Car-body plants and the integrators who equip them need a floor-mounted six-axis robot arm that carries a spot-welding gun along a body side. It runs three shifts amid weld spatter and leaking cooling water, at 0 to 45 °C. Maintenance crews must be able to regrease it where it stands, and it must still know its position after a weekend without power.

The controller stands in a cabinet of its own. The arm bolts to the plants' usual floor plate: eight M20 threads at ±270/±290 and ±320/±245 mm (fore-and-aft/sideways) from the swivel axis. Guns fit ISO 9409-1-125-6-M10. In the spirit of ISO 10218-1, if a drive fails at full speed, loaded and at full reach, mechanical stops must catch swivel, shoulder and elbow.

The maker is an industrial-robot builder with its own machining, fabrication, painting and assembly. It buys from foundries, forges, gear and spring makers, heat treaters, plastics and rubber moulders, electronics assemblers and drive suppliers.

| Target | Value |
|---|---|
| Payload at the tool flange | 165 kg |
| Reach, swivel axis to wrist centre | 2,651 mm |
| Load moments on roll / bend / turn | 921 / 921 / 490 N m |
| Speed, swivel to turn | 110 / 110 / 110 / 175 / 145 / 240 °/s |
| Travel: swivel; bend; roll and turn | ±180°; at least ±110°; at least ±300° |
| Repeatability | ±0.3 mm |
| Mass of the arm | at most 1,400 kg |
| Fixed base, with sockets | within 1,050 × 750 mm |
| Supply | three-phase 200 V, 5 kW mean |
| Volume | 1,500 a year |
| Cost to build, without controller | at most €20,000 |

## Design

**What the gun does to the arm**

The payload weighs 165 × 9.81 = 1,620 N. The allowed 921 N m puts its centre 921 / 1,620 = 0.57 m from the bend axis. At full reach it loads the elbow with 1,620 × 1.25 + 921 = 2.9 kN m and the shoulder with 1,620 × 2.37 + 921 = 4.8 kN m, before the arm's own weight. With the links, I estimate 4.25 kN m in all at the elbow and a little over 9 kN m at the shoulder.

**Lengths that give the reach**

The shoulder lies 285 mm ahead of the swivel axis and 650 above the floor. The lower arm is 1,150 long. The wrist centre lies 1,225 ahead of the elbow and 250 above it. Leaning 76° forward gives 285 + 1,150 sin 76° + √(1,225² + 250²) = 2,651 mm.

**Holding up the shoulder**

A 4,900 N m reducer cannot hold 9 kN m, and one of twice the rating costs too much. A counterweight giving 4.9 kN m at 0.6 m would weigh 830 kg, which breaks the mass limit. A gas cylinder is lighter, but it loses pressure over years of three-shift work, and the drive has no margin to make that up.

So two nested springs pull a rod on a crank pin 130 mm from the shoulder axis. Their rates are about 77 and 60 N/mm. Fully forward they are compressed by 303 and 249 mm, which gives 38 kN, or 38 × 0.13 = 4.9 kN m. The outer wire then works near 800 MPa, so a spring maker winds both hot from 51CrV4, peens and presets them.

The rod pulls 159 mm from the middle of the reducer's bearings: 38 × 0.159 = 6.0 kN m of the 11 they allow. The reducer reaches into the arm's hub to keep that lever short. The controller must still hold the swivel below 5.5 kN m at full reach, except in an emergency stop. The bearings lie 285 mm ahead of the swivel axis, so they feel at most about nine tenths of its torque. In such a stop they may see up to 6.0 + 0.9 × 10.5 = 15.5 kN m, which the reducer's maker has yet to allow as a passing load; if he doesn't, the stop must be gentler.

**Three large drives, three small ones**

Two motor sizes serve six axes, and shoulder and elbow share a reducer size and an input gear. Both choices follow from the cost aim. Torque is motor × ratio × 0.8, capped by the reducer.

| Axis | Ratio | Rated, N m | Needed, N m | Motor speed, rpm |
|---|---|---|---|---|
| Swivel | 186 | 4,200 | acceleration only | 3,410 |
| Shoulder | 217 | 4,900 | up to 4,900, estimated | 3,980 |
| Elbow | 217 | 4,900 | 4,250, estimated | 3,980 |
| Roll | 119 | 1,080 | 921 | 3,480 |
| Bend | 137 | 1,220 | 921 | 3,310 |
| Turn | 86 | 600 | 490 | 3,430 |

The motors run to 4,000 rpm. All reducers are cycloidal, with the spur gears on the fast side, where their backlash counts least. In the swivel, 0.18 mm of play at a crank gear of 56 mm radius, divided by 48, becomes 0.18 mm at full reach.

**Keeping motors and wires out of the wrist**

Three wrist motors at the wrist would shift 31.5 kg forward by 1.15 m. That adds 0.36 kN m to a shoulder with nothing to spare, and puts plugs beside the weld. They sit above the elbow instead and drive three shafts, one inside another: tubes of 46 and 31 mm and an 18 mm bar. Mitre gears carry bend and turn round the corner. With no wiring in the wrist, roll and turn can go ±360°.

The aluminium forearm outgrows the steel shafts by 590 × 11×10⁻⁶ × 40 = 0.26 mm in 40 K. The shafts are therefore located at the wrist only, and their rear bearing slides with 1 mm of float.

**Iron below, aluminium ahead of the elbow**

Base, turret and lower arm are ductile iron, for stiffness and price. So are the wrist base and wrist body, where gear seats lie close together. Elbow housing and forearm are A356, because their weight loads both the elbow and the shoulder. The forearm's 12 mm wall sees only 2.05×10⁶ / 166,000 = 12 MPa from the static payload at its 150 mm section; it is that thick for stiffness.

Welded links would need cutting, welding and stress-relieving 1,500 times a year, so sand castings win on cost. They ask for 1.5° of draft on most walls, 3 mm of stock on machined faces, and windows that carry the cores. Brackets and lids are laser-cut S235. The spur gears outside the reducers are hobbed from 16MnCr5 and case-hardened, and a gear shop hones their flanks; the mitre gears are bought. The swivel's centre gear is two pieces shrunk together, because the hob needs room beside the smaller teeth.

**Catching a runaway arm**

A fixed swivel stop cannot allow ±180°: pin and rib together take 76 mm out of the circle. So the rib drags a 36 mm pin along a slot, 42 mm either way. At the end the rib stands 42 − 18 − 20 = 4 mm past 180° at 304 mm radius. The pin then folds a soft steel tube at about 100 kN over 55 mm, which lets the turret run about 11° past 180°. A fold of 48 mm would take 5.4 kJ, just short of the gun's full moment at full reach. With a tenth in hand for the guesses, it has to be 1.1 × 48 × 5.6 / 5.4 = 55 mm, so the tubes are 93 mm long and their guide 342.

Shoulder and elbow use short cups of annealed S235 on lugs of the lower arm. They meet a ledge in the turret's drum and a tempered 42CrMo4 cam on the elbow housing. Rubber, whose force climbs from nothing, would need about twice the stroke for the same energy and peak force, and would throw the arm back. My estimates, all to be proved by crush tests:

| | Energy to catch | Energy taken |
|---|---|---|
| Swivel | about 5 kJ with the payload at the flange, 5.6 with the gun's full moment | 6.2 kJ |
| Shoulder | 5.5 kJ | 5.8 kJ |
| Elbow | 2.3 kJ | 2.5 kJ |

**Cables through the middle**

The swivel reducer is hollow. The harness rises through it as loose wires in a sleeve and twists over 600 mm: 180° / 0.6 m = 300° a metre. A loop round the outside of the base would be longer and exposed to spatter. A conduit then runs by the lower arm and in a wide loop behind the elbow. Air and signals for the gun end at a plate under the forearm; weld current and water come with the gun's own hoses.

Sockets, a lithium pack and its board sit in a box behind the base, which keeps the base narrow. The board has two battery inlets, so a fresh pack is plugged in before the old one comes off and the encoders never lose count.

**Building and servicing it**

The swivel reducer, stop and centre gear go into the base, then the turret is lowered on. The shoulder gearing, lower arm and motor follow. The balancer is closed in a press, pinned between the turret's ears, and its rod is drawn up to the eye by a tie rod. Then come the elbow, the bench-built forearm and wrist, the wrist motors, and last the harness.

The gear rooms have grease plugs, and the balancer's joints have nipples. Motors come off from outside, the elbow's once its cable tray is off. Renewing the shoulder's cups means taking the lower arm off.

**Check against the brief**

The arm can't be released until the stops of all three axes have passed their tests.

- Payload: to be tested on a hot duty cycle. By my estimate the shoulder needs all its continuous torque near 40° of lean with the gun's full moment. If its motor overheats there, it must be larger, as stronger springs would overload the reducer's bearings.
- Reach: met, 2,651 mm.
- Wrist moments: met, with 1,080 / 1,220 / 600 N m rated.
- Speeds: to be tested under load. Every motor stays below 4,000 rpm, shoulder and elbow by less than 1%. But lifting the full load at 110°/s asks 4,900 × 1.92 / 0.8 = 11.8 kW of the shoulder's motor for a moment, and it gives 4.4 kW continuously. The motor's torque curve must show 28 N m at 3,980 rpm on 200 V, or a larger one is needed. The swivel's torque limit slows acceleration at full reach.
- Travel: met, ±180°, ±125° and ±360°.
- Repeatability: to be tested. The swivel's two gear meshes alone allow about 0.27 mm of lost motion at full reach; should the arm miss ±0.3 mm, these gears must be paired for less play.
- Mass: met by my sum of the links, about 1,230 kg against 1,400. The rated 1,100 kg looks too low, so the first arm is to be weighed and the rating corrected.
- Base: met, about 935 × 675 mm.
- Floor plate and tool face: met, with eight 22 mm holes for M20 at ±270/±290 and ±320/±245 mm, and six M10 threads on a 125 mm circle round an 80 mm recess.
- Supply: 200 V met; the 5 kW mean is to be tested on a welding cycle.
- Stops: to be tested on all three axes. By my estimate the swivel's takes 5.4 × 55 / 48 = 6.2 kJ, a tenth more than the 5.6 kJ of the gun's full moment at full reach. Its crush test must also show that so long a tube folds up and doesn't buckle sideways. A shoulder crash may put well over 200 kN on a bearing rated for about 120 static. The arm should stay held, but the reducers must be checked and the shoulder's probably renewed. A crash test with the full load must prove that it holds; if it doesn't, the shoulder's cups must fold further at less force, which takes more room for the overrun.
- Spatter, water, temperature and three-shift life: to be tested. With the elbow folded right back, the conduit bends to R84, which it bears only now and then; its loop must be longer if welding cycles fold the elbow that far.
- Regreasing in place: met, with the cable guard, the conduit bracket, the shoulder's dome and the elbow's cover taken off for some of the points.
- Position without power: met by the battery: 8 Ah at under 6 mA lasts over 1,300 hours, and a weekend takes about 60. Its life is to be tested.
- Volume: patterns, jigs and dies suit 1,500 a year.
- Cost: not costed, so the €20,000 stays open until castings, drives and labour are priced. Sand castings, two motor sizes and the shared reducer size serve it.

design.py (build123d, millimetres) builds the pieces and their assembly, and ends with product, the parts list, where each made piece names the folder of its shop programs. Its other words: bodies: what moves as one, the first standing still; joins: how the copies of a body hold; joints: a tree, each at 0 in the pose drawn; stops: copies that meet at the end of a range; loops: pins that close a linkage; couples: gears, screws, belts and cables; followers: pushed along until they touch; springs: their two ends; order: each copy with the way it comes from, and how far; show: about six seconds of the product at work; stands: false if it is held, hung or bolted down; mounted: what a wall, door or bench holds; pushed: stays until it is moved on; yearly: how many are made in a year; spec: the ratings, loads, sizes and flows of such a product; turn: leaves its place by turning; drives: what moves each axis; tools: tool points with their payload; harnesses: wires and cables with their ends, holds and runs, cut to length; tolerances: datums, sizes and fits that matter, by piece. Part 1 of 5:

FILE: design.py
"""Six-axis spot-welding robot: 165 kg payload, 2,651 mm reach, spring-balanced shoulder, wrist driven from the elbow."""

from dataclasses import dataclass, replace
from functools import cache
from math import acos, asin, atan, atan2, cos, degrees, hypot, pi, radians, sin, tan

from build123d import *


# ---------------------------------------------------------------- axes and pose
SHOULDER_X, SHOULDER_Z = 285, 650
ARM_LENGTH = 1150
FOREARM_RISE, FOREARM_LENGTH = 250, 1225
WRIST_LENGTH = 225
SHOULDER_RANGE, ELBOW_RANGE = (-60, 76), (-80, 170)  # forward from upright; up from square to the lower arm
LEAN, DIP, BEND = -47, 5, 80  # lower arm from upright, forearm below level, wrist below the forearm

# ---------------------------------------------------------------- shop sizes
STOCK = 3  # on cast faces that are machined
DRAFT = 1.5
SLIP = 0.02  # of a ground gear that slides onto its keyed shaft
RING_PRESS, HEAVY_PRESS = 0.02, 0.08  # of a bearing ring that turns with its gear; of a pin or bush in a bored casting
PLAY, SPIGOT_PLAY = 0.05, 0.2
BACKLASH = 0.18
EDGE_BREAK = 0.3  # on the open edges of a casting's machined faces
PITCH = {3: 0.5, 4: 0.7, 5: 0.8, 6: 1, 8: 1.25, 10: 1.5, 12: 1.75, 14: 1, 16: 2, 18: 1, 20: 2.5}
CAP_HEAD = {3: (5.5, 2.5), 4: (7, 3), 5: (8.5, 4), 6: (10, 5), 8: (13, 6), 10: (16, 8), 12: (18, 10), 16: (24, 14), 20: (30, 17)}  # ISO 4762, class 12.9: head, key
BUTTON_HEAD = {5: (9.5, 2.75, 3), 6: (10.5, 3.3, 4), 8: (14, 4.4, 5)}  # ISO 7380: head, height, key

ADD, CUT = Mode.ADD, Mode.SUBTRACT
UP, DOWN, RIGHT, LEFT, FRONT, BACK = (0, 0, 1), (0, 0, -1), (0, -1, 0), (0, 1, 0), (1, 0, 0), (-1, 0, 0)
CENTRE = ((0, 0),)


# ================================================================ sketches and features
def plane(way, x=0, y=0, z=0):
    """A sketch plane that looks that way. Its x is the link's x, or the link's y on front and back faces."""
    return Plane((x, y, z), x_dir=LEFT if way[0] else FRONT, z_dir=way)


def polar(r, angle, x=0, y=0):
    return x + r * cos(radians(angle)), y + r * sin(radians(angle))


def spots_at(r, angles, x=0):
    return tuple(polar(r, a, x) for a in angles)


def bolt_circle(r, count, first=0):
    return spots_at(r, [first + 360 * k / count for k in range(count)])


def bolt_groups(r, count, step, first):
    """Three groups of bolts, one between each pair of a reducer's cranks."""
    return spots_at(r, [first + 60 + 120 * g + step * (k - (count - 1) / 2) for g in range(3) for k in range(count)])


def flipped(spots):
    """The same spots on a plane that looks the other way."""
    return tuple((x, -y) for x, y in spots)


def outline(*corners):
    """A sketch through corners (x, y) or (x, y, radius)."""
    points, runs = [Vector(*c[:2]) for c in corners], []
    for k, (corner, p) in enumerate(zip(corners, points)):
        if len(corner) < 3 or not corner[2]:
            runs.append((p, p))
            continue
        back, on = (points[k - 1] - p).normalized(), (points[(k + 1) % len(points)] - p).normalized()
        r, half = corner[2], acos(back.dot(on)) / 2
        runs.append((p + back * (r / tan(half)), p + (back + on).normalized() * (r / sin(half) - r), p + on * (r / tan(half))))
    edges = []
    for run, after in zip(runs, runs[1:] + runs[:1]):
        if len(run) == 3:
            edges.append(Edge.make_three_point_arc(*run))
        if (after[0] - run[-1]).length > 1e-6:
            edges.append(Edge.make_line(run[-1], after[0]))
    face = Face(Wire(edges))
    return face if face.normal_at().Z > 0 else outline(*corners[::-1])


def rectangle(x0, x1, y0, y1, r=0):
    return outline((x0, y0, r), (x1, y0, r), (x1, y1, r), (x0, y1, r))


def centred(length, width, r=0):
    return rectangle(-length / 2, length / 2, -width / 2, width / 2, r)


def circle(d, x=0, y=0):
    return Face(Wire.make_circle(d / 2, Plane((x, y, 0))))


def arc_spots(r, start, end, inset):
    """The ends and the middle of an arc that stops inset short of the radii at those two angles."""
    lead = degrees(asin(inset / r))
    return spots_at(r, (start + lead, (start + end) / 2, end - lead))


def sector(r0, r1, start, end, inset=0):
    inner, outer = (arc_spots(r, start, end, inset) for r in (r0, r1))
    return Face(Wire([*(Edge.make_three_point_arc(*arc) for arc in (inner, outer)), *(Edge.make_line(inner[k], outer[k]) for k in (0, -1))]))


def slab(sketch, z0, z1, at=Plane.XY, draft=0, mode=ADD):
    """Extrudes a sketch from z0 to z1 above a plane; with draft it narrows toward z1."""
    face, way = at.offset(z0).location * sketch, at.z_dir * (1 if z1 > z0 else -1)
    return extrude(face if face.normal_at().dot(way) > 0 else -face, abs(z1 - z0), taper=draft, mode=mode)


def turned(corners, at=Plane.XY, mode=ADD, arc=360):
    """Revolves a profile of (radius, height) about a plane's normal."""
    return revolve(at.location * Plane.XZ.location * outline(*corners), Axis(at.origin, at.z_dir), arc, mode=mode)


@dataclass(frozen=True, eq=False)
class Holes:
    """A pattern of holes into a face. Threads are plain, at the major diameter."""

    at: Plane
    spots: tuple
    d: float
    depth: float
    tap: bool = False
    through: bool = False
    ream: bool = False
    sink: tuple = (0, 0)  # counterbore or spot face: diameter, depth
    unreamed: float = 2  # at the bottom of a blind hole

    @property
    def drill(self):
        return round(self.d - PITCH[self.d] + 0.01 * (self.d == 8), 1) if self.tap else self.d - (0.2 if self.d <= 13 else 0.25) * self.ream

    @property
    def drilled(self):
        return self.depth + (0 if self.through else 3 * PITCH[self.d] if self.tap else self.unreamed * self.ream)

    def tools(self):
        r, core, (sink_d, sink) = self.d / 2, self.drill / 2, self.sink
        profile = [(0, STOCK), (sink_d / 2, STOCK), (sink_d / 2, -sink), (r, -sink)] if sink_d else [(0, 0), (r, 0)]
        profile.append((r, -self.depth))
        if self.drilled > self.depth:
            profile += [(core, -self.depth), (core, -self.drilled)]
        profile.append((0, -self.drilled - (0 if self.through else core / tan(radians(59)))))
        tool = Solid.revolve(Plane.XZ.location * outline(*profile), 360, Axis.Z)
        return [self.at.location * Pos(x, y) * tool for x, y in self.spots]

    def seats(self, frame=Location(), lift=0):
        """Where the heads of its screws bear."""
        return [frame * self.at.location * Pos(x, y, lift - self.sink[1]) for x, y in self.spots]

    def threads(self):
        return [{"male": False, "d": self.d, "pitch": PITCH[self.d], "from": list(self.at.from_local_coords((x, y, -self.sink[1]))),
                 "to": list(self.at.from_local_coords((x, y, -self.depth)))} for x, y in self.spots if self.tap]


@dataclass(frozen=True, eq=False)
class Seat:
    """A machined round face, bore or groove. island: the spigot that stays; cored: how far across there is no metal to begin with."""

    at: Plane
    d: float
    depth: float = 0
    cored: float = 0
    island: float = 0
    lead: float = 0
    over: float = STOCK

    def tools(self):
        r, inner = self.d / 2, self.island / 2
        mouth = [(r, -self.lead), (r + self.lead, 0), (r + self.lead, self.over)] if self.lead else [(r, self.over)]
        profile = outline((inner, -self.depth), (r, -self.depth), *mouth, (inner, self.over))
        return [self.at.location * Solid.revolve(Plane.XZ.location * profile, 360, Axis.Z)]


@dataclass(frozen=True, eq=False)
class Flat:
    """A machined pad or rebate. band: how wide the metal is, where it runs round a window."""

    at: Plane
    x0: float
    x1: float
    y0: float
    y1: float
    band: float = 0

    def tools(self):
        return [self.at.location * Solid.extrude(rectangle(self.x0, self.x1, self.y0, self.y1, 10), (0, 0, STOCK + 1))]


@dataclass(frozen=True, eq=False)
class Drain:
    """A milled channel along y in a motor's seat: grease that passes the lip seal runs out here, where it is seen."""

    at: Plane
    y0: float
    y1: float
    width: float = 8
    depth: float = 4

    def tools(self):
        r = self.width / 2
        return [self.at.offset(-self.depth).location * Solid.extrude(rectangle(-r, r, self.y0 - r, self.y1 + r, r), (0, 0, self.depth + 1))]


@dataclass(frozen=True)
class Round:
    """A turned piece along z: where it starts, then (diameter, up to z) for each step outside and inside."""

    start: float
    outside: tuple
    inside: tuple = ()
    edge: float = 0.5
    drilled: float = 15  # smaller holes stay as the drill leaves them

    @property
    def end(self):
        return self.outside[-1][1]

    def side(self, outer):
        """The corners (radius, z) of one side, with a chamfer on each edge that stands out."""
        steps, way, points = (self.outside if outer else self.inside or ((0, self.end),)), 1 if outer else -1, []
        for k, (d, z1) in enumerate(steps):
            r, z0 = d / 2, steps[k - 1][1] if k else self.start
            first, last = (d > self.drilled and self.edge and (not 0 <= n < len(steps) or way * (d - steps[n][0]) > 5 * self.edge) for n in (k - 1, k + 1))
            points += [(r - way * self.edge, z0), (r, z0 + self.edge)] if first else [(r, z0)]
            points += [(r, z1 - self.edge), (r - way * self.edge, z1)] if last else [(r, z1)]
        return points

    @property
    def profile(self):
        return self.side(True) + self.side(False)[::-1]


@dataclass(frozen=True)
class Teeth:
    """Involute spur teeth of 20 degrees between two heights; a tooth lies on +x."""

    module: float
    count: int
    z0: float
    z1: float

    @property
    def tip(self):
        return self.module * (self.count + 2)

    def cut(self):
        """Cuts the tooth gaps into a blank."""
        m, pitch = self.module, self.module * self.count / 2
        base, root, tip = pitch * cos(radians(20)), pitch - 1.25 * m, self.tip / 2 + 0.2
        involute = lambda r: tan(acos(base / r)) - acos(base / r) if r > base else 0
        flank = lambda r, k, side: polar(r, 360 * k / self.count + side * degrees((pi * m - BACKLASH) / 4 / pitch + involute(pitch) - involute(r)))
        foot, edges = max(base, root), []
        for k in range(self.count):
            edges += [Edge.make_line(flank(root, k, 1), flank(root, k + 1, -1)), Edge.make_three_point_arc(*(flank(tip, k, side) for side in (-1, 0, 1)))]
            for side in (-1, 1):
                edges.append(Edge.make_three_point_arc(*(flank(r, k, side) for r in (foot, pitch, tip))))
                if foot > root:
                    edges.append(Edge.make_line(flank(root, k, side), flank(foot, k, side)))
        slab(Face(Wire.make_circle(tip + 1), [Wire(edges)]), self.z0, self.z1, mode=CUT)


@dataclass(frozen=True)
class Key:
    """A DIN 6885 parallel key on +x: width, height, length, depth in the shaft, depth in the hub."""

    w: float
    h: float
    length: float
    in_shaft: float
    in_hub: float

    def at(self, d, z):
        return Plane((d / 2 - self.in_shaft, 0, z), x_dir=UP, z_dir=FRONT)

    def sketch(self):
        return rectangle(-self.length / 2, self.length / 2, -self.w / 2, self.w / 2, self.w / 2)

    def seat(self, d, z):
        slab(self.sketch(), 0, self.h, self.at(d, z), mode=CUT)

    def way(self, d, z0, z1):
        slab(rectangle(0, d / 2 + self.in_hub, -self.w / 2, self.w / 2), z0, z1, mode=CUT)


def machined(features):
    """Cuts the pads and seats, then the holes."""
    for drilled in (False, True):
        if tools := [tool for feature in features if isinstance(feature, Holes) == drilled for tool in feature.tools()]:
            add(tools, mode=CUT)


CORD = 3


def ring_groove(at, d):
    """A face groove for an O-ring of that mean diameter."""
    return Seat(at, d + 4, 2.3, island=d - 4, over=0)


def radial(r, angle, z, frame=Plane.XY):
    """A plane that touches a round face, with its x along the axis."""
    return Plane(frame.location * Plane((*polar(r, angle), z), x_dir=UP, z_dir=polar(1, angle)).location)


def dowel_hole(at, spots, d, depth=13, through=False, unreamed=0):
    return Holes(at, spots, d, depth, through=through, ream=True, unreamed=unreamed)


def gauge_hole(at):
    """Each axis has one in both its links; the two pins of the setting gauge enter them at the axis's zero."""
    return Holes(at, CENTRE, 6, 10, ream=True, unreamed=0)


def grease_way(at, length):
    """The thread for a plug, and the passage behind it."""
    return Holes(at, CENTRE, 10, 13, tap=True), Holes(at, CENTRE, 6, length, through=True)


def bent(corners, t, r):
    """The section of a bent sheet: the corners lie on one face, and the metal to the left of their way."""
    points, near, far = [Vector(*c) for c in corners], [], []
    ways = [(b - a).normalized() for a, b in zip(points, points[1:])]
    for k, p in enumerate(points):
        before, after = ways[max(k - 1, 0)], ways[min(k, len(ways) - 1)]
        turn = before.cross(after).Z
        q = p + Vector(-before.Y - after.Y, before.X + after.X) * (t / (1 + before.dot(after)))
        radii = (0, 0) if abs(turn) < 1e-9 else (r + t, r) if turn > 0 else (r, r + t)
        near.append((p.X, p.Y, radii[0]))
        far.append((q.X, q.Y, radii[1]))
    return outline(*near, *far[::-1])


# ================================================================ motors
@dataclass(frozen=True)
class Motor:
    """A housed AC servo; its flange face is z = 0, its shaft points to +z and its sockets stand on +x."""

    square: float
    flange: float
    spigot: tuple
    bolt_r: float
    bolt: int
    shaft: tuple
    key: Key
    key_z: float
    stator_end: float
    brake_end: float
    encoder_end: float
    rotor_d: float
    socket_d: float
    angled: bool
    seal: tuple = ()  # its own shaft seal

    @property
    def bolts(self):
        return bolt_circle(self.bolt_r, 4, 45)

    def socket(self, power):
        """The mouth of the power or the encoder socket."""
        x, z = (self.square / 2, -self.stator_end + 35) if power else (ENCODER_D / 2, -self.encoder_end + 24)
        return plane(DOWN, x + 22, 20 if power else -18, z - 26) if self.angled else plane(FRONT, x + 24, 0, z)

    def mount(self, at, cored, ring=0, drain=0):
        """Spigot seat, O-ring groove or drain, and threads in the face that carries it."""
        groove = Drain(at, self.spigot[0] / 2 - 6, drain) if drain else ring_groove(at, ring)
        return (Seat(at, self.spigot[0] + PLAY, self.spigot[1] + 1, cored, lead=0.5), groove, Holes(at, self.bolts, self.bolt, 2 * self.bolt + 8, tap=True))


ENCODER_D = 108
# The wrist's keys bear 95 MPa at most at peak torque, and their hubs are bonded as well; the tubes take low keys after DIN 6885-3.
CENTRE_KEY, TURN_KEY, BEND_KEY = Key(5, 5, 16, 3, 2.3), Key(5, 5, 20, 3, 2.3), Key(8, 7, 22, 4, 3.3)
BEND_TUBE_KEY, ROLL_TUBE_KEY = Key(8, 5, 28, 3.1, 2), Key(8, 5, 25, 3.1, 2)
MAIN_MOTOR = Motor(180, 18, (114.3, 3), 100, 12, (35, 79), Key(10, 8, 40, 5, 3.3), 30, 190, 242, 290, 104, 40, False)
WRIST_MOTOR = Motor(130, 12, (110, 6), 72.5, 8, (24, 58), Key(8, 7, 28, 4, 3.3), 26, 135, 185, 235, 74, 23, True, (30, 45, 7))
MAIN_RING, WRIST_RING = 133, 121


# ================================================================ reducers
@dataclass(frozen=True, eq=False)
class Reducer:
    """A two-stage cycloidal reducer along z, from its rear (0) to its output face."""

    length: float
    ring: float  # radius of the pin circle
    pin: float
    throw: float
    plate: float  # thickness of the rear carrier plate and of the main bearings
    disc: float
    crank_r: float
    gear: Teeth
    bore: tuple
    post: tuple  # radius, diameter
    case: tuple
    case_holes: Holes
    output_holes: Holes
    dowel: tuple

    @property
    def output_d(self):
        return 2 * self.ring + 10


PINS = 48
JOURNAL_D, ECCENTRIC_D = 30, 42
CENTRE_WHEEL, CENTRE_PINION, SWIVEL_TEETH = Teeth(2.5, 108, 59, 81), Teeth(2.5, 57, 15, 37), Teeth(2.5, 22, 117, 143)
INPUT_TEETH, CRANK_TEETH = Teeth(1.25, 18, 108, 126), 81
ARM_CRANK_R = INPUT_TEETH.module * (INPUT_TEETH.count + CRANK_TEETH) / 2
LINK_DOWEL, WRIST_DOWEL, RING_DOWEL = (10, 24), (8, 24), (8, 50)  # ISO 2338
# A pilot centres each link on its reducer. The pins that clock it far from the axis have diamond heads, relieved toward the axis, so that they bear only round it.
DIAMOND_LAND, DIAMOND_WAIST = 0.25, 0.8  # shares of the diameter
DIAMOND_PRESS, DIAMOND_PLAY = 0.03, 0.03  # of the shank (s6) and of the head in their reamed holes
SWIVEL_BOLTS = bolt_circle(254, 24, 7.5)
TURRET_BOLTS = spots_at(200, (36, 50, 64, 78, 156, 170, *range(206, 319, 14)))
CASE_BOLTS, HUB_BOLTS, HEAD_BOLTS = bolt_circle(150, 24, 7.5), bolt_groups(102, 5, 16, 176), bolt_groups(102, 4, 15, 0)
SWIVEL_RV = Reducer(145, 213, 12, 2.5, 28, 26, 127.5, Teeth(2.5, 45, 122, 140), ((120, 105), (130, 118), (152, 145)), (150, 70), ((460, 18), (536, 48), (480, 130)),
                    Holes(plane(UP, z=48), SWIVEL_BOLTS, 13, 30, through=True), Holes(plane(UP, z=145), TURRET_BOLTS, 16, 28, tap=True), spots_at(200, [20]))
SHOULDER_RV = Reducer(110, 120, 8, 1.5, 22, 20, ARM_CRANK_R, Teeth(INPUT_TEETH.module, CRANK_TEETH, -17, -2), ((56, 110),), (78, 46), ((278, 6), (325, 48), (276, 92)),
                      Holes(plane(DOWN, z=6), CASE_BOLTS, 12, 42, tap=True, through=True), Holes(plane(UP, z=110), HUB_BOLTS, 16, 26, tap=True), spots_at(106, [56]))
ELBOW_RV = replace(SHOULDER_RV, gear=replace(SHOULDER_RV.gear, z0=92, z1=107), case=((278, 24), *SHOULDER_RV.case[1:]), dowel=spots_at(114, [28]),
                   case_holes=Holes(plane(UP, z=48), CASE_BOLTS, 13, 24, through=True), output_holes=replace(SHOULDER_RV.output_holes, spots=HEAD_BOLTS))

# Wrist reducers
WRIST_RATIO = 81
ROLL_BOLTS, NECK_BOLTS = bolt_circle(96, 12, 15), bolt_circle(70, 8, 22.5)
CHEEK_BOLTS, BEND_BOLTS = bolt_circle(117, 12, 15), bolt_circle(62, 12, 15)
TURN_BOLTS, FLANGE_BOLTS = spots_at(82, (30, 70, 110, 150, 210, 250, 290, 330)), bolt_circle(52, 12, 15)
NECK_DOWEL, BEND_DOWEL, FLANGE_DOWEL, CHEEK_DOWELS = ((70, 0),), ((48, 0),), ((-30, 0),), bolt_circle(117, 2)
ROLL_SEAL, BORE_SEAL, NECK_SEAL = (45, 62, 8), (30, 42, 7), (30, 55, 7)  # they close the roll reducer's grease room round the two tubes
ROLL_CASE = (Round(-8, ((170, 0), (212, 65)), ((60.2, 4), (160.2, 65))), Holes(plane(UP, z=65), ROLL_BOLTS, 9, 65, through=True, sink=(14, 10)),
             Holes(plane(DOWN, z=-8), bolt_circle(38, 8), 12, 12, through=True))  # grease enters behind and leaves through the carrier
ROLL_OUTPUT = (Round(4.2, ((160, 71),), ((90, 8), (60.2, 58.2), (44, 71))), Holes(plane(UP, z=71), NECK_BOLTS, 10, 26, tap=True), dowel_hole(plane(UP, z=71), NECK_DOWEL, RING_DOWEL[0], 9),
               Holes(plane(UP, z=71), bolt_circle(36, 8), 6, 64, through=True))
ROLL_INPUT = Round(-14, ((60, 58),), ((45, 20), (36, 58 - BORE_SEAL[2]), (BORE_SEAL[1], 58)))
# The bend reducer's pair of angular-contact bearings takes the hand's tilting moment; the 6812 in the far cheek only keeps the cheek gears in mesh.
BEND_BEARING, BEND_BEARINGS_Z = (160, 186, 16), (71, 113)  # bore, outside, width; where they start
BEND_CASE = (Round(70, ((200, 105), (258, 128), (200, 138)), (*(step for z in BEND_BEARINGS_Z for step in ((160.2, z), (BEND_BEARING[1], z + BEND_BEARING[2]))), (160.2, 138)), 0.4),
             Holes(plane(UP, z=128), CHEEK_BOLTS, 9, 23, through=True), dowel_hole(plane(DOWN, z=105), CHEEK_DOWELS, LINK_DOWEL[0]))
BEND_CARRIER = (Round(56, ((72, 62), (160, 140)), ((48, 80), (36.2, 140))), Holes(plane(UP, z=140), BEND_BOLTS, 11, 78, through=True, sink=(17.5, 14)),
                dowel_hole(plane(DOWN, z=62), BEND_DOWEL, WRIST_DOWEL[0]))
BEND_INPUT = Round(51, ((30, 78), (36, 138)))
BEND_DISC, BEND_THROW, BEND_POST = (88, 112), 0.6, 20
TURN_CASE = (Round(140, ((110, 146), (184, 170), (146, 188)), ((22.2, 150), (132.2, 188))), Holes(plane(UP, z=170), TURN_BOLTS, 9, 24, through=True, sink=(14, 9)),
             Holes(plane(DOWN, z=140), bolt_circle(19, 4), 6, 10, through=True))  # it shares the grease of the mitre room behind it
TURN_OUTPUT = Round(150.2, ((132, 196),), ((22.2, 184.2), (0, 196))), Holes(plane(UP, z=196), FLANGE_BOLTS, 10, 24, tap=True), dowel_hole(plane(UP, z=196), FLANGE_DOWEL, WRIST_DOWEL[0])

# Bearings and lip seals: bore, outside, width
BEARINGS = {"6821": (105, 130, 13), "6913": (65, 90, 13), "6209": (45, 85, 19), "6909": (45, 68, 12), "6906": (30, 47, 9), "6903": (17, 30, 7), "6006": (30, 55, 13), "6303": (17, 47, 14),
            "6003": (17, 35, 10), "6812": (60, 78, 10), "NA6909": (45, 68, 40)}
TUBE_SEAL, PINION_SEAL, INPUT_SEAL, CHEEK_SEAL, EYE_SEAL, ROD_WIPER = (90, 120, 12), (65, 90, 10), (50, 72, 8), (60, 72, 4), (55, 68, 8), (40, 50, 5)
# Hardened rings after DIN 988. Support washers give a bearing its abutment at a low step; the packs of shims behind the mitre gears set their mesh.
SHIM, SUPPORT = 1, 2.5
WASHERS = {"Support washer 30": (30, 37, SUPPORT), "Support washer 37": (37, 47, SUPPORT), "Support washer 45": (45, 55, SUPPORT),
           "Shim 17": (17, 24, SHIM), "Shim 30": (30, 37, SHIM)}
END_WASHER, ABUTMENT_RING = (6.4, 25, 1.5), (17, 21, SHIM)
PLAIN_WASHERS = {8: (8.4, 16, 1.6), 12: (13, 24, 2.5)}  # ISO 7089, 300 HV: under the heads of the loaded screws that bear on aluminium
WAVE_WASHER = (123, 129.5, 0.8, 3)  # bore, outside, strip, fitted height

# Two-part clamps after DIN 3015: bore, height of a half, distance between the screws, depth of their counterbores.
CONDUIT_CLAMP, TRUNK_CLAMP, RIB_CLAMP, BRANCH_CLAMP = (42, 29, 52, 9), (32, 29, 52, 9), (26.9, 21, 40, 8), (22, 18, 33, 7)  # groups 5, 5, 4 and 3
CLAMP_WIDTH = 30

# Stops of shoulder and elbow: a lug at each end of the lower arm carries two cups of soft steel. In an overrun one of them folds, and is then renewed
SHOULDER_BUFFER, ELBOW_BUFFER = Round(0, ((32, 48),), ((0, 6), (21, 48)), drilled=20), Round(0, ((28, 38),), ((0, 6), (20, 38)), drilled=19)
BUFFER_SCREW = (8, 20)
BUFFER_HOLE = Holes(plane(UP, z=SHOULDER_BUFFER.inside[0][1]), CENTRE, 9, SHOULDER_BUFFER.inside[0][1], through=True)
OVERRUN, SHOULDER_STROKE = 1, 7.5  # degrees: past the range until a buffer touches, and on from there while the shoulder's folds


@dataclass(frozen=True, eq=False)
class Lug:
    """A cast block that rises from a plane, with a buffer on each flank. The flanks lie inset inside its two angles; line: the buffers' radius and height."""

    at: Plane
    radii: tuple
    angles: tuple
    inset: float
    height: float
    buffer: Round
    line: tuple

    def cast(self):
        inner, outer = (arc_spots(r, *self.angles, self.inset - self.line[1] * tan(radians(DRAFT))) for r in self.radii)
        slab(outline(*((x, y, 3) for x, y in inner + outer[::-1])), 0, self.height, self.at, DRAFT)

    @property
    def taps(self):
        r, height = self.line
        faces = (Rot(0, 0, angle) * Pos(r, -side * self.inset, height) * Rot(side * (DRAFT - 90), 0, 0) for side, angle in zip((-1, 1), self.angles))
        return [Holes(Plane(self.at.location * face), CENTRE, BUFFER_SCREW[0], BUFFER_SCREW[1] - 4, tap=True) for face in faces]


# ================================================================ base
FOOT_Z, DRUM_TOP, SWIVEL_Z, TUBE_Z = 40, 98, 80, 66
BOX_BACK, BOX_HALF, BOX_TOP, TOWER_FRONT, TOWER_TOP, BOX_WALL = -512, 150, 190, -402, 328, 13
FOOT_HALF = ((376, -44, 10), (340, -76, 30), (346, -200, 150), (390, -300, 14), (372, -330, 30), (246, -338, 50), (182, -282, 30), (20, -328, 330), (-170, -288, 80), (-290, -324, 80), (-385, -324, 16))
FLOOR_BOLTS = tuple((sx * x, sy * y) for x, y in ((270, 290), (320, 245)) for sx in (-1, 1) for sy in (-1, 1))
FLOOR_DOWELS = tuple((x, y) for x in (-345, 345) for y in (-295, 295))
PANEL = plane(BACK, BOX_BACK, 0, 186)
PANEL_SCREWS = tuple((x, y) for x in (-126, 126) for y in (-122, 0, 122))
BOX_FRONT = -298  # inside
BASE_CLAMP = Plane(plane(BACK, BOX_FRONT - 6, 0, 115).location * Rot(0, 0, -45))  # its screws face the connector plate's opening
ZONE_SWITCH = Holes(plane(FRONT, TOWER_FRONT - 1.5, 0, 293), CENTRE, 18, 15, tap=True, through=True)
FRAME_EARTH = Holes(plane(BACK, BOX_FRONT, -70, 84), CENTRE, 6, 12, tap=True)
TUBE_SCREWS = bolt_circle(57, 4, 45)
SWIVEL_RING = 478
TOWER_LID, TOWER_LID_SIZE, TOWER_LID_SCREWS = plane(UP, -456, 0, TOWER_TOP + 2), (94, 240, 3), tuple((x, y) for x in (-40, 40) for y in (-96, 0, 96))
# Plate and lid are screwed down on machined faces, and squeeze their gaskets by a third in a rebate round each window
PANEL_WINDOW, HAND_HOLE, GASKET_T, REBATE = (-112, 112, -118, 128, 14), (-25, 25, -95, 95, 12), 3, 2
PANEL_REBATE, LID_REBATE = (Flat(at.offset(-REBATE), x0 - 8, x1 + 8, y0 - 8, y1 + 8, 14) for at, (x0, x1, y0, y1, _) in ((PANEL, PANEL_WINDOW), (TOWER_LID, HAND_HOLE)))
RATING_SIZE, RATING_Z = (90, 34, 1), 216
RATING_PLATE = Plane((-449, (RATING_Z - FOOT_Z) * tan(radians(1)) - BOX_HALF, RATING_Z), x_dir=FRONT, z_dir=(0, -1, tan(radians(1))))
EARTH_FACE = Flat(Plane((FOOT_HALF[0][0] - STOCK, 0, 0), x_dir=RIGHT, z_dir=FRONT), -60, 60, -FOOT_Z - 2, STOCK)  # the front tab is milled bright for the cell's earth strap
FOOT_EARTH = Holes(plane(FRONT, EARTH_FACE.at.origin.X, 22, FOOT_Z / 2), CENTRE, 8, 20, tap=True)
SWIVEL_GAUGE, BASE_GAUGE = polar(334, 162), polar(402, 162)

# Swivel stop. A rib under the turret drags the pin along its slot until it meets a buffer, just past 180 degrees either way.
# In an overrun the buffer's tube folds at about 100 kN over 55 mm, which with the pin's friction takes 6.2 kJ; it is then renewed. Pin, rib, guide and dowels stay elastic.
STOP_R, STOP_TRAVEL, STOP_LUG = 304, 42, (40, 234)  # rib: width, lower face
STOP_SEAT, STOP_GUIDE = plane(UP, -STOP_R, 0, BOX_TOP + 5), (-68, 42, 171, 35)  # guide: rear, front, half its length, height
STOP_FOOT, STOP_BLOCK, STOP_PIN = (55, 76, 9), (40, 40, 36), (36, 65)  # the pin's three steps: across, along and height; diameter and height
STOP_BUFFER = Round(0, ((25, 93),), ((0, 7), (18.5, 93)), drilled=20)
BUFFER_THREAD, BUFFER_Z = Holes(plane(DOWN), CENTRE, 8, 7, tap=True, through=True), 22
STOP_END = STOP_TRAVEL + STOP_BLOCK[1] / 2 + STOP_BUFFER.end
STOP_SLOTS = ((STOP_FOOT[0] + 1, 2 * STOP_END - 10, STOP_FOOT[2] + 0.3), (STOP_BLOCK[0] + SPIGOT_PLAY, 2 * STOP_END, STOP_GUIDE[3]))  # width, length, depth from below
SLOT_CORNER, STOP_ROW, STOP_DOWEL = 7, -54, (16, 32)  # the row of screws and dowels lies outside the turret's rim
STOP_SCREWS, STOP_DOWELS = (tuple((STOP_ROW, side * y) for side in (-1, 1) for y in row) for row in ((78, 124), [101]))
STOP_FIXING = Holes(plane(UP, z=STOP_GUIDE[3]), STOP_SCREWS, 13, STOP_GUIDE[3], through=True, sink=(20, 12))
STOP_DOWEL_SEATS = dowel_hole(STOP_SEAT, STOP_DOWELS, STOP_DOWEL[0], 18, True)
STOP_DOWEL_HOLES = dowel_hole(STOP_FIXING.at, STOP_DOWELS, STOP_DOWEL[0], STOP_GUIDE[3], True)
BUFFER_FIXING = [Holes(plane(way, 0, way[1] * STOP_GUIDE[2], BUFFER_Z), CENTRE, 9, STOP_GUIDE[2] - STOP_END, through=True) for way in (RIGHT, LEFT)]
RANGE_STOP_TAPS = Holes(plane(FRONT, TOWER_FRONT - 1, 0, 250), ((-30, 0), (30, 0)), 10, 15, tap=True, through=True)  # plugged until a range stop is fitted


def clamp_holes(at, size, depth, through=False):
    return Holes(at, ((-size[2] / 2, 0), (size[2] / 2, 0)), 6, depth, tap=True, through=through)


BASE_FEET = (Holes(plane(UP, z=FOOT_Z), FLOOR_BOLTS, 22, FOOT_Z + STOCK, through=True, sink=(44, 1)),  # for M20
             Holes(plane(UP, z=FOOT_Z), FLOOR_DOWELS, 16, FOOT_Z + STOCK, through=True))
BASE_TOP = (Seat(plane(UP, z=DRUM_TOP), 546, cored=440), Seat(plane(UP, z=DRUM_TOP), 460 + PLAY, 20, 446, lead=1), ring_groove(plane(UP, z=DRUM_TOP), SWIVEL_RING),
            Seat(plane(UP, z=TUBE_Z + 2), 130 + PLAY, 2, 84), Holes(plane(UP, z=DRUM_TOP), SWIVEL_BOLTS, 12, 24, tap=True), Holes(plane(UP, z=TUBE_Z), TUBE_SCREWS, 6, 12, tap=True, through=True),
            Holes(STOP_SEAT, STOP_SCREWS, 12, 18, tap=True, through=True), STOP_DOWEL_SEATS, Flat(TOWER_LID, -53, 53, -126, 126, 34), LID_REBATE)
STOP_PAD = Flat(STOP_SEAT, STOP_GUIDE[0] - 4, 24, -BOX_HALF, BOX_HALF)
BASE_BACK = (Flat(PANEL, -146, 146, -142, 150, 36), PANEL_REBATE)
BASE_SOLE = (Flat(plane(DOWN), -396, 396, -346, 346), EARTH_FACE)
SWIVEL_DRAIN = grease_way(radial(270, 90, 72), 53)
PANEL_FIXING = Holes(PANEL, PANEL_SCREWS, 6, 20, tap=True)
HARNESS_TRAY, HARNESS_TRAY_SIZE = plane(DOWN, -140, 0, 7), (100, 470, 2)  # let into the sole, it keeps the twisting harness off the floor
HARNESS_TRAY_TAPS = Holes(HARNESS_TRAY, ((0, -222), (0, 222)), 6, 12, tap=True)
BASE_HOLES = (PANEL_FIXING, ZONE_SWITCH, FRAME_EARTH, RANGE_STOP_TAPS, *SWIVEL_DRAIN, clamp_holes(BASE_CLAMP, TRUNK_CLAMP, 13), gauge_hole(plane(UP, *BASE_GAUGE, BOX_TOP)),
              Holes(TOWER_LID, TOWER_LID_SCREWS, 5, 9, tap=True), FOOT_EARTH, HARNESS_TRAY_TAPS)

# The harness twists in a plastic liner; a boot on the tube's mouth sheds water and spatter, and its lip slides on the harness's sleeve
CABLE_TUBE = Round(0, ((130, 6), (90, 256)), ((80, 256),), 1), Holes(plane(UP, z=6), TUBE_SCREWS, 6.6, 6, through=True)
LINER_LENGTH, LINER_T, GATE_FLAT = 268, 3, 1.5  # a flat on the collar keeps the gate's vestige off the boot
BOOT_SKIRT, BOOT_HEIGHT, BOOT_LIP, BOOT_T, BOOT_BORE = 15, 58, 35, 2.5, TUBE_SEAL[0] - 0.4  # the skirt is stretched over the tube
HOSE_CLAMP = (9, 0.8)  # band: width, thickness

# Connector plate, seen from behind: y points down
PANEL_T = 6
SOCKET_SPOTS = ((-74, 62), (0, 62), (74, 62))
SOCKET_SCREWS = tuple((x, y) for x in (-16, 16) for y in (-65, 65))  # size 24 B bulkhead housing
BOARD_SPOT, BOARD_SIZE, BOARD_T, STANDOFF = (-42, -62), (80, 50), 1.6, 16
BOARD_HOLES = tuple((x, y) for x in (-35, 35) for y in (-20, 20))
BATTERY_SPOT, BATTERY_LUGS = (62, -62), ((0, -36), (0, 36))
EARTH_SPOT = (-37, 112)
AIR_INLETS = Holes(plane(UP, z=PANEL_T), ((-88, -104), (-60, -104)), 14, PANEL_T, tap=True, through=True)

# ================================================================ turret
CARRIER_Z, DECK_Z, ROOF_Z, TUB_TOP, SILL_Z = 225, 280, 300, 405, 340  # the bracket on the sill swings over the connector box's lid
RIM_R, TUB_R, TUB_WALL = 355, 296, 16
TUB_FROM, TUB_ARC = 168, 242
DRUM_R, DRUM_FLANGE_R, DRUM_END, DRUM_NECK, DRUM_FACE = 203, 232, -82, 40, 65
COLUMN_RIGHT, COLUMN_LEFT, COLUMN_BACK, RIB_BACK = DRUM_END + 2, DRUM_FACE - 2, 146, 128
COLUMN_FRONT = ((282, 276), (284, 380, 130), (394, 490))
COLUMN_ROOM, COLUMN_FLOOR, COLUMN_FLARE = (176, 258, -54, 29, 16), 292, (20, 56)  # flare of the foot: width, height
GUSSET_FROM, GUSSET_ARC = 62, 28  # it blends the drum's flange into the column's front
LEDGE_R, LEDGE_T = 143, 34  # in the drum's mouth; its two ends stop the shoulder
PEDESTAL_ANGLE, PEDESTAL_Z = 120, 385
PEDESTAL = Plane((*polar(CENTRE_WHEEL.module * (CENTRE_WHEEL.count + SWIVEL_TEETH.count) / 2, PEDESTAL_ANGLE), PEDESTAL_Z), x_dir=polar(1, PEDESTAL_ANGLE - 90), z_dir=UP)
NOTCH = Plane((0, 0, SILL_Z), x_dir=polar(1, -50), z_dir=UP)
SILL_SCREWS = ((286, -30), (286, 30))
TUB_PAD = radial(TUB_R + 3, -68, 352)
TRUNNION_X, BALANCER_Y, TRUNNION_Z = -226, -195, 685
EAR_IN, EAR_OUT, EAR_WEB, EAR_R = 153, 183, 22, 68
OUTER_EAR, INNER_EAR = plane(RIGHT, TRUNNION_X, BALANCER_Y - EAR_OUT, TRUNNION_Z), plane(LEFT, TRUNNION_X, BALANCER_Y + EAR_OUT, TRUNNION_Z)
EAR_FACE = plane(RIGHT, y=BALANCER_Y - EAR_OUT)
DRUM = plane(LEFT, SHOULDER_X, 0, SHOULDER_Z)
DRUM_BOLTS = spots_at(217, range(135, 406, 15))
TRUNNION_SCREWS = bolt_circle(50, 4, 45)
KEEPER_SIZE, KEEPER_SPOTS, KEEPER_SCREWS = (100, 28, 8), ((TRUNNION_X + 90, TRUNNION_Z - 10), (TRUNNION_X + 82, 596)), ((-34, 0), (34, 0))
GUARD_SCREWS = tuple((x, z) for x in (-85, 55) for z in (505, 545))
CAM_SCREWS, CAM_Z = spots_at(332, (-17, 31, 56)), DECK_Z + 3
DOG = Plane((*polar(364, 20), 256), x_dir=polar(1, 110), z_dir=polar(1, 20))
DOG_SCREWS = ((-18, 0), (18, 0))
STAND_PAD, STAND_SCREWS = plane(BACK, SHOULDER_X - DRUM_R - 3, -10, SHOULDER_Z - 20), ((-18, 0), (18, 0))
RIB_CLAMP_SEAT = Plane((RIB_BACK, 53, 420), x_dir=UP, z_dir=BACK)
PEDESTAL_CORE, PEDESTAL_R, PINION_SEAL_Z, PINION_BEARING_Z = 84, 56, 58, 83  # the places of seal and bearing count from the motor's face
# Grease enters under the pinion's seal and reaches the gears through the open bearing; a weep hole drains the room above the seal
PEDESTAL_PLUG = Holes(radial(PEDESTAL_R, 90, -75, PEDESTAL), CENTRE, 10, 12, tap=True, through=True)
PEDESTAL_WEEP = Holes(radial(PEDESTAL_R, 90, 3 - PINION_SEAL_Z, PEDESTAL), CENTRE, 6, 12, through=True)
TUB_BOSS = Holes(radial(TUB_R + 26, 225, 345), CENTRE, 16, 26, tap=True)  # for a transport bracket

TURRET_SOLE = (Seat(plane(DOWN, z=CARRIER_Z - 6), 470, cored=446), Seat(plane(DOWN, z=CARRIER_Z - 6), SWIVEL_RV.output_d + PLAY, 6, 430, lead=1), Seat(plane(DOWN, z=CARRIER_Z), 400, cored=348),
               Seat(plane(DOWN, z=271), 130, 10 + WAVE_WASHER[3], 112, lead=0.5), Seat(plane(DOWN, z=ROOF_Z - 16), TUBE_SEAL[1], 17, 112))
TURRET_FIXING = Holes(plane(UP, z=DECK_Z), TURRET_BOLTS, 17.5, 64, through=True, sink=(26, 1))
SWIVEL_PLUGS = Holes(plane(UP, z=290), spots_at(140, (55, 250)), 10, 19, tap=True, through=True)
CAM_TAPS = Holes(plane(UP, z=CAM_Z), CAM_SCREWS, 8, 22, tap=True, through=True)
TUB_DRAINS = Holes(plane(UP, z=DECK_Z), spots_at(254, (30, 45, 200, 215, 230, 245, 295, 325)), 10, 16, through=True)
STAND_FIXING = Holes(STAND_PAD, STAND_SCREWS, 8, 19, tap=True, through=True)
TURRET_PIN_SEAT = dowel_hole(plane(DOWN, z=CARRIER_Z), flipped(SWIVEL_RV.dowel), LINK_DOWEL[0])
TURRET_DECK = (SWIVEL_PLUGS, CAM_TAPS, TUB_DRAINS, STAND_FIXING, clamp_holes(RIB_CLAMP_SEAT, RIB_CLAMP, 14), Holes(NOTCH, SILL_SCREWS, 8, 18, tap=True), Holes(DOG, DOG_SCREWS, 10, 26, tap=True, through=True),
               TURRET_PIN_SEAT, replace(gauge_hole(plane(UP, *SWIVEL_GAUGE, DECK_Z)), depth=16, through=True),
               gauge_hole(radial(DRUM_R, 0, -66, DRUM)), PEDESTAL_PLUG, PEDESTAL_WEEP, TUB_BOSS)
TURRET_PEDESTAL = (Flat(PEDESTAL, -98, 98, -98, 98), *MAIN_MOTOR.mount(PEDESTAL, PEDESTAL_CORE, MAIN_RING), Seat(PEDESTAL.offset(-4), PINION_SEAL[1], PINION_BEARING_Z + BEARINGS["6913"][2] - 4, PEDESTAL_CORE, lead=0.5))
EAR_TAPS = Holes(EAR_FACE, tuple((x + u, z) for x, z in KEEPER_SPOTS for u, _ in KEEPER_SCREWS) + GUARD_SCREWS, 8, EAR_OUT - EAR_IN, tap=True, through=True)
TURRET_RIGHT = (Flat(EAR_FACE, -304, 108, 462, 764), Seat(OUTER_EAR, 50, 31, lead=0.5), Holes(OUTER_EAR, TRUNNION_SCREWS, 8, 18, tap=True), EAR_TAPS)
TURRET_LEFT = (Seat(DRUM.offset(DRUM_FACE), 2 * DRUM_FLANGE_R + 2, cored=376), Seat(DRUM.offset(DRUM_FACE), 384 + SPIGOT_PLAY, 14, 376, lead=1),
               Seat(INNER_EAR, 2 * EAR_R + 6), Seat(INNER_EAR, 50, 31, lead=0.5), Holes(INNER_EAR, TRUNNION_SCREWS, 8, 18, tap=True))
DRUM_FIXING = Holes(plane(RIGHT, SHOULDER_X, DRUM_NECK, SHOULDER_Z), flipped(DRUM_BOLTS), 13.5, 25, through=True)

# Shoulder bell, along z as DRUM
BELL_SEAT, BELL_BACK, BELL_MOTOR = 0, 90, 132
BELL_FIXING = Holes(plane(UP, z=BELL_BACK), CASE_BOLTS, 13.5, BELL_BACK - BELL_SEAT + STOCK, through=True, sink=(20, 10))
BELL_PLUGS = Holes(plane(UP, z=BELL_MOTOR), ((-22, -100), (22, 100)), 10, 20, tap=True, through=True)
BELL_OUT = (Seat(plane(UP, z=BELL_MOTOR), 270, cored=62), *MAIN_MOTOR.mount(plane(UP, z=BELL_MOTOR), 62, drain=135), Seat(plane(UP, z=BELL_MOTOR - 4), INPUT_SEAL[1], 12, 62, lead=0.5), BELL_PLUGS)
BELL_IN = (Seat(plane(DOWN, z=BELL_SEAT), 340, cored=266), Seat(plane(DOWN, z=BELL_SEAT), SHOULDER_RV.case[0][0] + PLAY, 8, 266, lead=1),
           Seat(plane(DOWN, z=DRUM_FACE), 2 * DRUM_FLANGE_R + 6, island=384, over=14), Holes(plane(DOWN, z=DRUM_FACE), flipped(DRUM_BOLTS), 12, 25, tap=True, through=True))

# Gears of the main axes
# The centre wheel is shrunk onto the centre gear after both are cut, so that the hob has room at the small teeth.
WHEEL_RIM = Round(CENTRE_WHEEL.z0, ((CENTRE_WHEEL.tip, CENTRE_WHEEL.z1),), ((120, CENTRE_WHEEL.z1),))
WHEEL_SEAT, WHEEL_KEY = WHEEL_RIM.inside[0][0] + HEAVY_PRESS, (CENTRE_WHEEL.z0 + CENTRE_WHEEL.z1) / 2
CENTRE_GEAR = Round(0, ((105, 13), (112, 15), (CENTRE_PINION.tip, 37), (134, 59), (WHEEL_SEAT, 81), (112, 83), (105, 96)), ((94, 96),))
SWIVEL_PINION = Round(6, ((65, 96), (46, 117), (SWIVEL_TEETH.tip, 143)), ((35, 54), (43, 60), (35, 79), (9, 143)))
INPUT_GEAR = Round(6, ((50, 70), (44, 84), (19, INPUT_TEETH.z0), (INPUT_TEETH.tip, INPUT_TEETH.z1)), ((35, 54), (43, 60), (35, 79), (9, INPUT_TEETH.z1)))  # the neck is the hob's run-out

# ================================================================ balancer, along z from its trunnions toward the crank pin
CRANK_R = 130
CRANK_ANGLE = degrees(atan2(TRUNNION_Z - SHOULDER_Z, TRUNNION_X - SHOULDER_X))  # the springs are longest with the arm upright
BARREL_R, BARREL_WALL, BARREL_BACK, BARREL_FRONT, BOSS_FACE = 135, 12, -247, 250, 147
HEAD_SCREWS, BUSH_SCREWS, LID_SCREWS = bolt_circle(123, 12, 15), bolt_circle(38, 4, 45), bolt_circle(52, 4, 45)
BARREL_MOUTH = (Seat(plane(UP, z=BARREL_FRONT), 278, cored=218), Seat(plane(UP, z=BARREL_FRONT), 226 + SPIGOT_PLAY, 38, 218, lead=1), Holes(plane(UP, z=BARREL_FRONT), HEAD_SCREWS, 10, 20, tap=True))
BARREL_TAIL = (Seat(plane(DOWN, z=BARREL_BACK), 140, cored=70), Holes(plane(DOWN, z=BARREL_BACK), LID_SCREWS, 6, 14, tap=True, through=True))
BARREL_SIDES = [(Seat(at, 98), Seat(at, 48, 28, lead=0.5)) for at in (plane(RIGHT, y=-BOSS_FACE), plane(LEFT, y=BOSS_FACE))]
HEAD_FRONT = BARREL_FRONT + 25
# Outside, wire, working coils, free length, seat on the plate. Together they pull 22 kN with the arm upright and 38 kN at full reach.
# They stand 6 mm apart, stay 60 mm short of solid, and are too stout to buckle at any stroke.
SPRINGS = {"Outer": (218, 26, 8.25, 640, 0), "Inner": (154, 20, 11, 570, 8)}
SPRING_PILOTS = [outside - 2 * wire - 2 for outside, wire, *_ in SPRINGS.values()]
BALANCER_HEAD = (Round(BARREL_FRONT - 24, ((SPRING_PILOTS[1], BARREL_FRONT - 12), (SPRING_PILOTS[0], BARREL_FRONT - 4), (226, BARREL_FRONT), (2 * BARREL_R, HEAD_FRONT)), ((56, HEAD_FRONT),), 1),
                 Holes(plane(UP, z=HEAD_FRONT), HEAD_SCREWS, 11, 25, through=True, sink=(18, 11)), Holes(plane(UP, z=HEAD_FRONT), BUSH_SCREWS, 6, 14, tap=True))
BUSH_FRONT, BUSH_FLANGE_R = HEAD_FRONT + 18, 47

GUIDE_BUSH = (Round(HEAD_FRONT - 82, ((56 - PLAY, HEAD_FRONT), (2 * BUSH_FLANGE_R, BUSH_FRONT)), ((40.08, HEAD_FRONT + 4), (44, HEAD_FRONT + 10), (40.08, BUSH_FRONT - ROD_WIPER[2]), (ROD_WIPER[1], BUSH_FRONT))),
              Holes(plane(UP, z=BUSH_FRONT), BUSH_SCREWS, 6.6, 18, through=True, sink=(11, 9)), Holes(radial(BUSH_FLANGE_R, 180, HEAD_FRONT + 7), CENTRE, 6, 8, tap=True),
              Holes(radial(BUSH_FLANGE_R, 180, HEAD_FRONT + 7), CENTRE, 3, 26, through=True))
SPRING_PLATE = Round(-18, ((218, 0), (SPRING_PILOTS[0], 8), (SPRING_PILOTS[1], 20)), ((21, 8), (40 + PLAY, 20)), 1)
# The hollow rod is clamped between plate and eye by a tie rod of class 10.9, tightened to 100 kN, which feels a quarter of the springs' change of force.
ROD_D, ROD_WALL, ROD_LENGTH, TIE_ROD, TIE_ROD_IN = 40, 7, 498, (20, 570), 26
EYE_NECK, EYE_SOCKET, EYE_R, EYE_WIDTH = 85, 3, 50, BEARINGS["NA6909"][2] + 2 * EYE_SEAL[2]
EYE_THREAD = Holes(plane(BACK, EYE_SOCKET - EYE_NECK), CENTRE, TIE_ROD[0], 30, tap=True)
EYE_NIPPLE = Holes(plane(FRONT, EYE_R), CENTRE, 6, 17, tap=True, through=True, sink=(14, 2))
TRUNNION_BUSH = Round(124, ((48 + HEAVY_PRESS, BOSS_FACE), (60, 150)), ((40, 135), (43, 139), (40, 150)))
TRUNNION_PIN = Round(124, ((39.86, 150.5), (50 - PLAY, EAR_OUT), (130, EAR_OUT + 10))), Holes(plane(UP, z=EAR_OUT + 10), TRUNNION_SCREWS, 9, 10, through=True)
TRUNNION_GREASE = (Holes(TRUNNION_PIN[1].at, CENTRE, 6, 8, tap=True), Holes(TRUNNION_PIN[1].at, CENTRE, 5, 58), Holes(radial(20, 90, 137), CENTRE, 3, 20))
KEEPER_NOTCH = (39.5, 90, -24.5, 4.5, 14.5)
LID_T = 3

# ================================================================ lower arm: z along it, x forward
# The reducer reaches into the hub, so that its bearings lie close to the balancer's rod
# They allow 11 kN m of tilt. At full reach the rod takes 6 of these, so the controller keeps the swivel under 5.5 kN m there, except in an emergency stop.
HUB_R, HUB_BACK, HUB_SEAT, HUB_FACE, RECESS_R = 202, 86, 104, 164, 214
HEAD_R, HEAD_SEAT, HEAD_FLOOR, HEAD_FACE = 134, 198, 232, 262
HEAD_RIM = 182
ARM_WALL, ARM_PARTING = 12, -222
# z, rear, front, outer and inner face. The arm bows forward to clear the balancer.
ARM_ROWS = ((50, -20, 186, -148, -92), (150, -20, 206, -205, -92), (250, -22, 214, -275, -96), (350, -33, 212, -286, -107), (450, -46, 205, -286, -124), (550, -59, 192, -283, -142),
            (650, -71, 175, -279, -158), (750, -79, 154, -274, -168), (850, -83, 131, -269, -180), (950, -85, 110, -264, -188), (1050, -90, 100, -260, -190), (1150, -100, 100, -258, -190))
ARM_PAD = plane(RIGHT, 46, -291, 465)
ARM_PAD_SCREWS = tuple((x, y) for x in (-32, 32) for y in (-88, 88))
ARM_PORT = plane(LEFT, 30, -168, 820)
HUB, HEAD = plane(RIGHT, y=-HUB_FACE), plane(RIGHT, 0, -HEAD_FACE, ARM_LENGTH)
DOME_ANGLE = CRANK_ANGLE + 8
DOME_SCREWS = spots_at(195, range(-105, 106, 30))
DOME = Plane(HUB.origin, x_dir=HUB.from_local_coords(polar(1, DOME_ANGLE - 180)) - HUB.origin, z_dir=RIGHT)
HUB_RING = 173
CRANK_SPOT, CRANK_SEAT = polar(CRANK_R, CRANK_ANGLE), 50
HUB_FIXING = Holes(HUB, HUB_BOLTS, 17.5, 68, through=True, sink=(26, 17))
HEAD_FIXING = Holes(HEAD.offset(HEAD_FLOOR + STOCK - HEAD_FACE), HEAD_BOLTS, 17.5, 45, through=True, sink=(25, STOCK))
ARM_PLUGS = (Holes(HUB.offset(-36), bolt_circle(50, 2), 10, 18, tap=True, through=True), Holes(HEAD_FIXING.at, bolt_circle(50, 2), 10, 28, tap=True, through=True))  # grease in and out
ARM_OUT = (Seat(HUB, 412, cored=150), Seat(HEAD, 2 * HEAD_R + 6, cored=230), Seat(HEAD, 50),
           Seat(Plane(HUB.location * Pos(*CRANK_SPOT)), EYE_SEAL[0], CRANK_SEAT, lead=1), Flat(ARM_PAD, -54, 54, -112, 112))
ARM_TAPS = (Holes(DOME, DOME_SCREWS, 5, 12, tap=True), Holes(HEAD, CENTRE, 8, 16, tap=True), Holes(ARM_PAD, ARM_PAD_SCREWS, 8, 24, tap=True, through=True), *ARM_PLUGS)
HUB_TROUGH = (140, 189, HUB_BACK + 2)  # radii and floor; it stays as cast, so that the cutter spares the lug
HUB_LUG = Lug(plane(LEFT, y=-HUB_TROUGH[2]), (146, 186), (-128, -68), SHOULDER_BUFFER.end / 2, 41, SHOULDER_BUFFER, (163, 22))
LEDGE_ENDS = (HUB_LUG.angles[1] + SHOULDER_RANGE[1] + OVERRUN, 360 + HUB_LUG.angles[0] + SHOULDER_RANGE[0] - OVERRUN, SHOULDER_BUFFER.end - HUB_LUG.inset)
ELBOW_CAM = (161, 191, 7, 69, 34)  # radii, angles, thickness; its two ends stop the elbow
HEAD_ANGLES = (OVERRUN - ELBOW_CAM[2] - ELBOW_RANGE[0], 360 - OVERRUN - ELBOW_CAM[3] - ELBOW_RANGE[1])
HEAD_LUG = Lug(plane(LEFT, 0, -200, ARM_LENGTH), (146, 200), HEAD_ANGLES, ELBOW_BUFFER.end, 48, ELBOW_BUFFER, (sum(ELBOW_CAM[:2]) / 2, 32))
BUFFER_TAPS = (*HUB_LUG.taps, *HEAD_LUG.taps)
LUG_BACKING = (210, 214)  # the wall is twice as thick under the head's lug: radius, inner face
# The balancer as it lies when the shoulder's rear buffer has folded; a hollow in the arm's back leaves it room
FOLDED_TRUNNION = Vector(polar(hypot(TRUNNION_X - SHOULDER_X, TRUNNION_Z - SHOULDER_Z), CRANK_ANGLE + SHOULDER_RANGE[0] - OVERRUN - SHOULDER_STROKE))
FOLDED_BALANCER = Plane(plane(RIGHT, y=BALANCER_Y).location * Plane(FOLDED_TRUNNION, x_dir=UP, z_dir=Vector(CRANK_SPOT) - FOLDED_TRUNNION).location)
HOLLOW_R, HOLLOW_FRONT, HOLLOW_BACK, HOLLOW_RUN_OUT = BARREL_R + 3, HEAD_FRONT + 10, BARREL_BACK + 20, (60, 240)  # run-out: rise, length
ARM_IN = (Seat(plane(LEFT, y=-HUB_BACK), 412, island=2 * (HUB_TROUGH[1] - STOCK)), Seat(plane(LEFT, y=-HUB_BACK), 284, 4, 240),
          Seat(plane(LEFT, y=-HUB_BACK - 4), SHOULDER_RV.output_d + PLAY, HUB_SEAT - HUB_BACK - 4, 156, lead=1), ring_groove(plane(LEFT, y=-HUB_SEAT), HUB_RING),
          Seat(plane(LEFT, 0, -HEAD_RIM, ARM_LENGTH), 2 * HEAD_R + 6, cored=240), Seat(plane(LEFT, 0, -HEAD_RIM, ARM_LENGTH), ELBOW_RV.output_d + PLAY, HEAD_SEAT - HEAD_RIM, 156, lead=1),
          Seat(ARM_PORT, 86, cored=54), Seat(ARM_PORT, 60, 28, 54, lead=1))
SWITCH_PAD = plane(LEFT, 0, -185, ARM_LENGTH - 215)
ARM_BOSSES = [plane(FRONT, *spot) for spot in ((217, ARM_PARTING, 265), (217, ARM_PARTING, 300), (215, -135, 300), (106, ARM_PARTING, 1000))]  # for the clamps of a gun's cables
ARM_PIN_SEATS = (dowel_hole(plane(LEFT, y=-HUB_SEAT), flipped(SHOULDER_RV.dowel), LINK_DOWEL[0]), dowel_hole(plane(LEFT, 0, -HEAD_SEAT, ARM_LENGTH), flipped(ELBOW_RV.dowel), LINK_DOWEL[0]))
ARM_HOLES = (*ARM_PIN_SEATS, *BUFFER_TAPS, Holes(plane(LEFT, y=-HUB_BACK), flipped(spots_at(CRANK_R + 20, [CRANK_ANGLE])), 5, 29, through=True),  # vents the crank pin's seat
             Holes(SWITCH_PAD, ((-15, 0), (15, 0)), 6, 17, tap=True, through=True), *(Holes(at, CENTRE, 8, 18, tap=True, through=True) for at in ARM_BOSSES),
             gauge_hole(plane(FRONT, HUB_R - 1, -106)), gauge_hole(plane(BACK, -HEAD_R, -215, ARM_LENGTH)))
NEEDLES = -BALANCER_Y - BEARINGS["NA6909"][2] / 2, -BALANCER_Y + BEARINGS["NA6909"][2] / 2
CRANK_PIN = (Round(HUB_FACE - CRANK_SEAT, ((EYE_SEAL[0] + HEAVY_PRESS, NEEDLES[0] - EYE_SEAL[2] - 2), (EYE_SEAL[0], NEEDLES[0]), (45, NEEDLES[1] - 0.5))),
             Holes(plane(UP, z=NEEDLES[1] - 0.5), CENTRE, 16, 24, tap=True))
CRANK_CAP = Round(NEEDLES[1], ((EYE_SEAL[0], NEEDLES[1] + 10),), ((16 + SPIGOT_PLAY, NEEDLES[1] + 10),))
DOME_R, DOME_RIM, DOME_HEIGHT, DOME_CROWN, DOME_T = 185, 202, 148, 122, 1.5
DOME_SLOT = (100, 62)  # from the axis, height
ELBOW_COVER = (244, 2)

# ================================================================ elbow housing: origin on the elbow axis, x along the forearm
HOUSING_RIGHT, HOUSING_LEFT, HOUSING_TOP, HOUSING_SOLE, HOUSING_WALL = -146, 133, 402, -100, 11
MOTOR_X, FOREARM_X, TIP_X = 170, 335, 925
ELBOW_MOTOR_Y, ELBOW_SEAT_Y, RING_R = -70, -112, 180
ROLL_TEETH, ROLL_PINION_TEETH = Teeth(2, 56, 0, 18), Teeth(2, 38, 112, 134)
BEND_TEETH, BEND_PINION_TEETH = Teeth(2, 49, 0, 18), Teeth(2, 29, 82, 104)
TURN_TEETH, TURN_PINION_TEETH = Teeth(2, 41, 0, 16), Teeth(2, 37, 52, 74)
PINION_HUB, PINION_BOSS = BEARINGS["6209"][0], 49  # each pinion has a bearing in a boss that ends so far from its motor's face
WRIST_DRIVES = {"Roll": (ROLL_PINION_TEETH, ROLL_TEETH, -88, 0), "Bend": (BEND_PINION_TEETH, BEND_TEETH, 150, 90), "Turn": (TURN_PINION_TEETH, TURN_TEETH, 30, 0)}  # pinion, wheel, where, sockets
WRIST_MOUNTS = {name: Plane(plane(FRONT, MOTOR_X, 0, FOREARM_RISE).location * Pos(*polar(p.module * (p.count + w.count) / 2, angle)) * Rot(0, 0, sockets)) for name, (p, w, angle, sockets) in WRIST_DRIVES.items()}
ROOT = plane(FRONT, FOREARM_X, 0, FOREARM_RISE)
ROOT_BOLTS, ROOT_DOWEL = bolt_circle(104, 12, 15), ((104, 0),)
HOUSING_SIDE = plane(RIGHT, y=HOUSING_RIGHT)
CABLE_WINDOW, TRIM_LIP, TRIM_T = (236, 300, 140, 212, 22), 3, 2
OUTRIGGER_SCREWS = ((206, 150), (206, 208), (317, 150), (317, 208))
ELBOW_CAM_SCREWS = spots_at(sum(ELBOW_CAM[:2]) / 2, range(14, 63, 8))
CAM_BED_R, CAM_BED_DEPTH = ELBOW_CAM[1] + 3, 38
SOLE_BOSS = (CASE_BOLTS[21], 48, 18, 50)  # round the thread that ends in the sole's root: where, diameters, length
TRAY_SCREWS = ((122, 0), (122, 50), (122, 100))
HOUSING_PLUGS = Holes(plane(LEFT, y=HOUSING_LEFT), ((250, -262), (250, -360)), 10, HOUSING_WALL, tap=True, through=True)
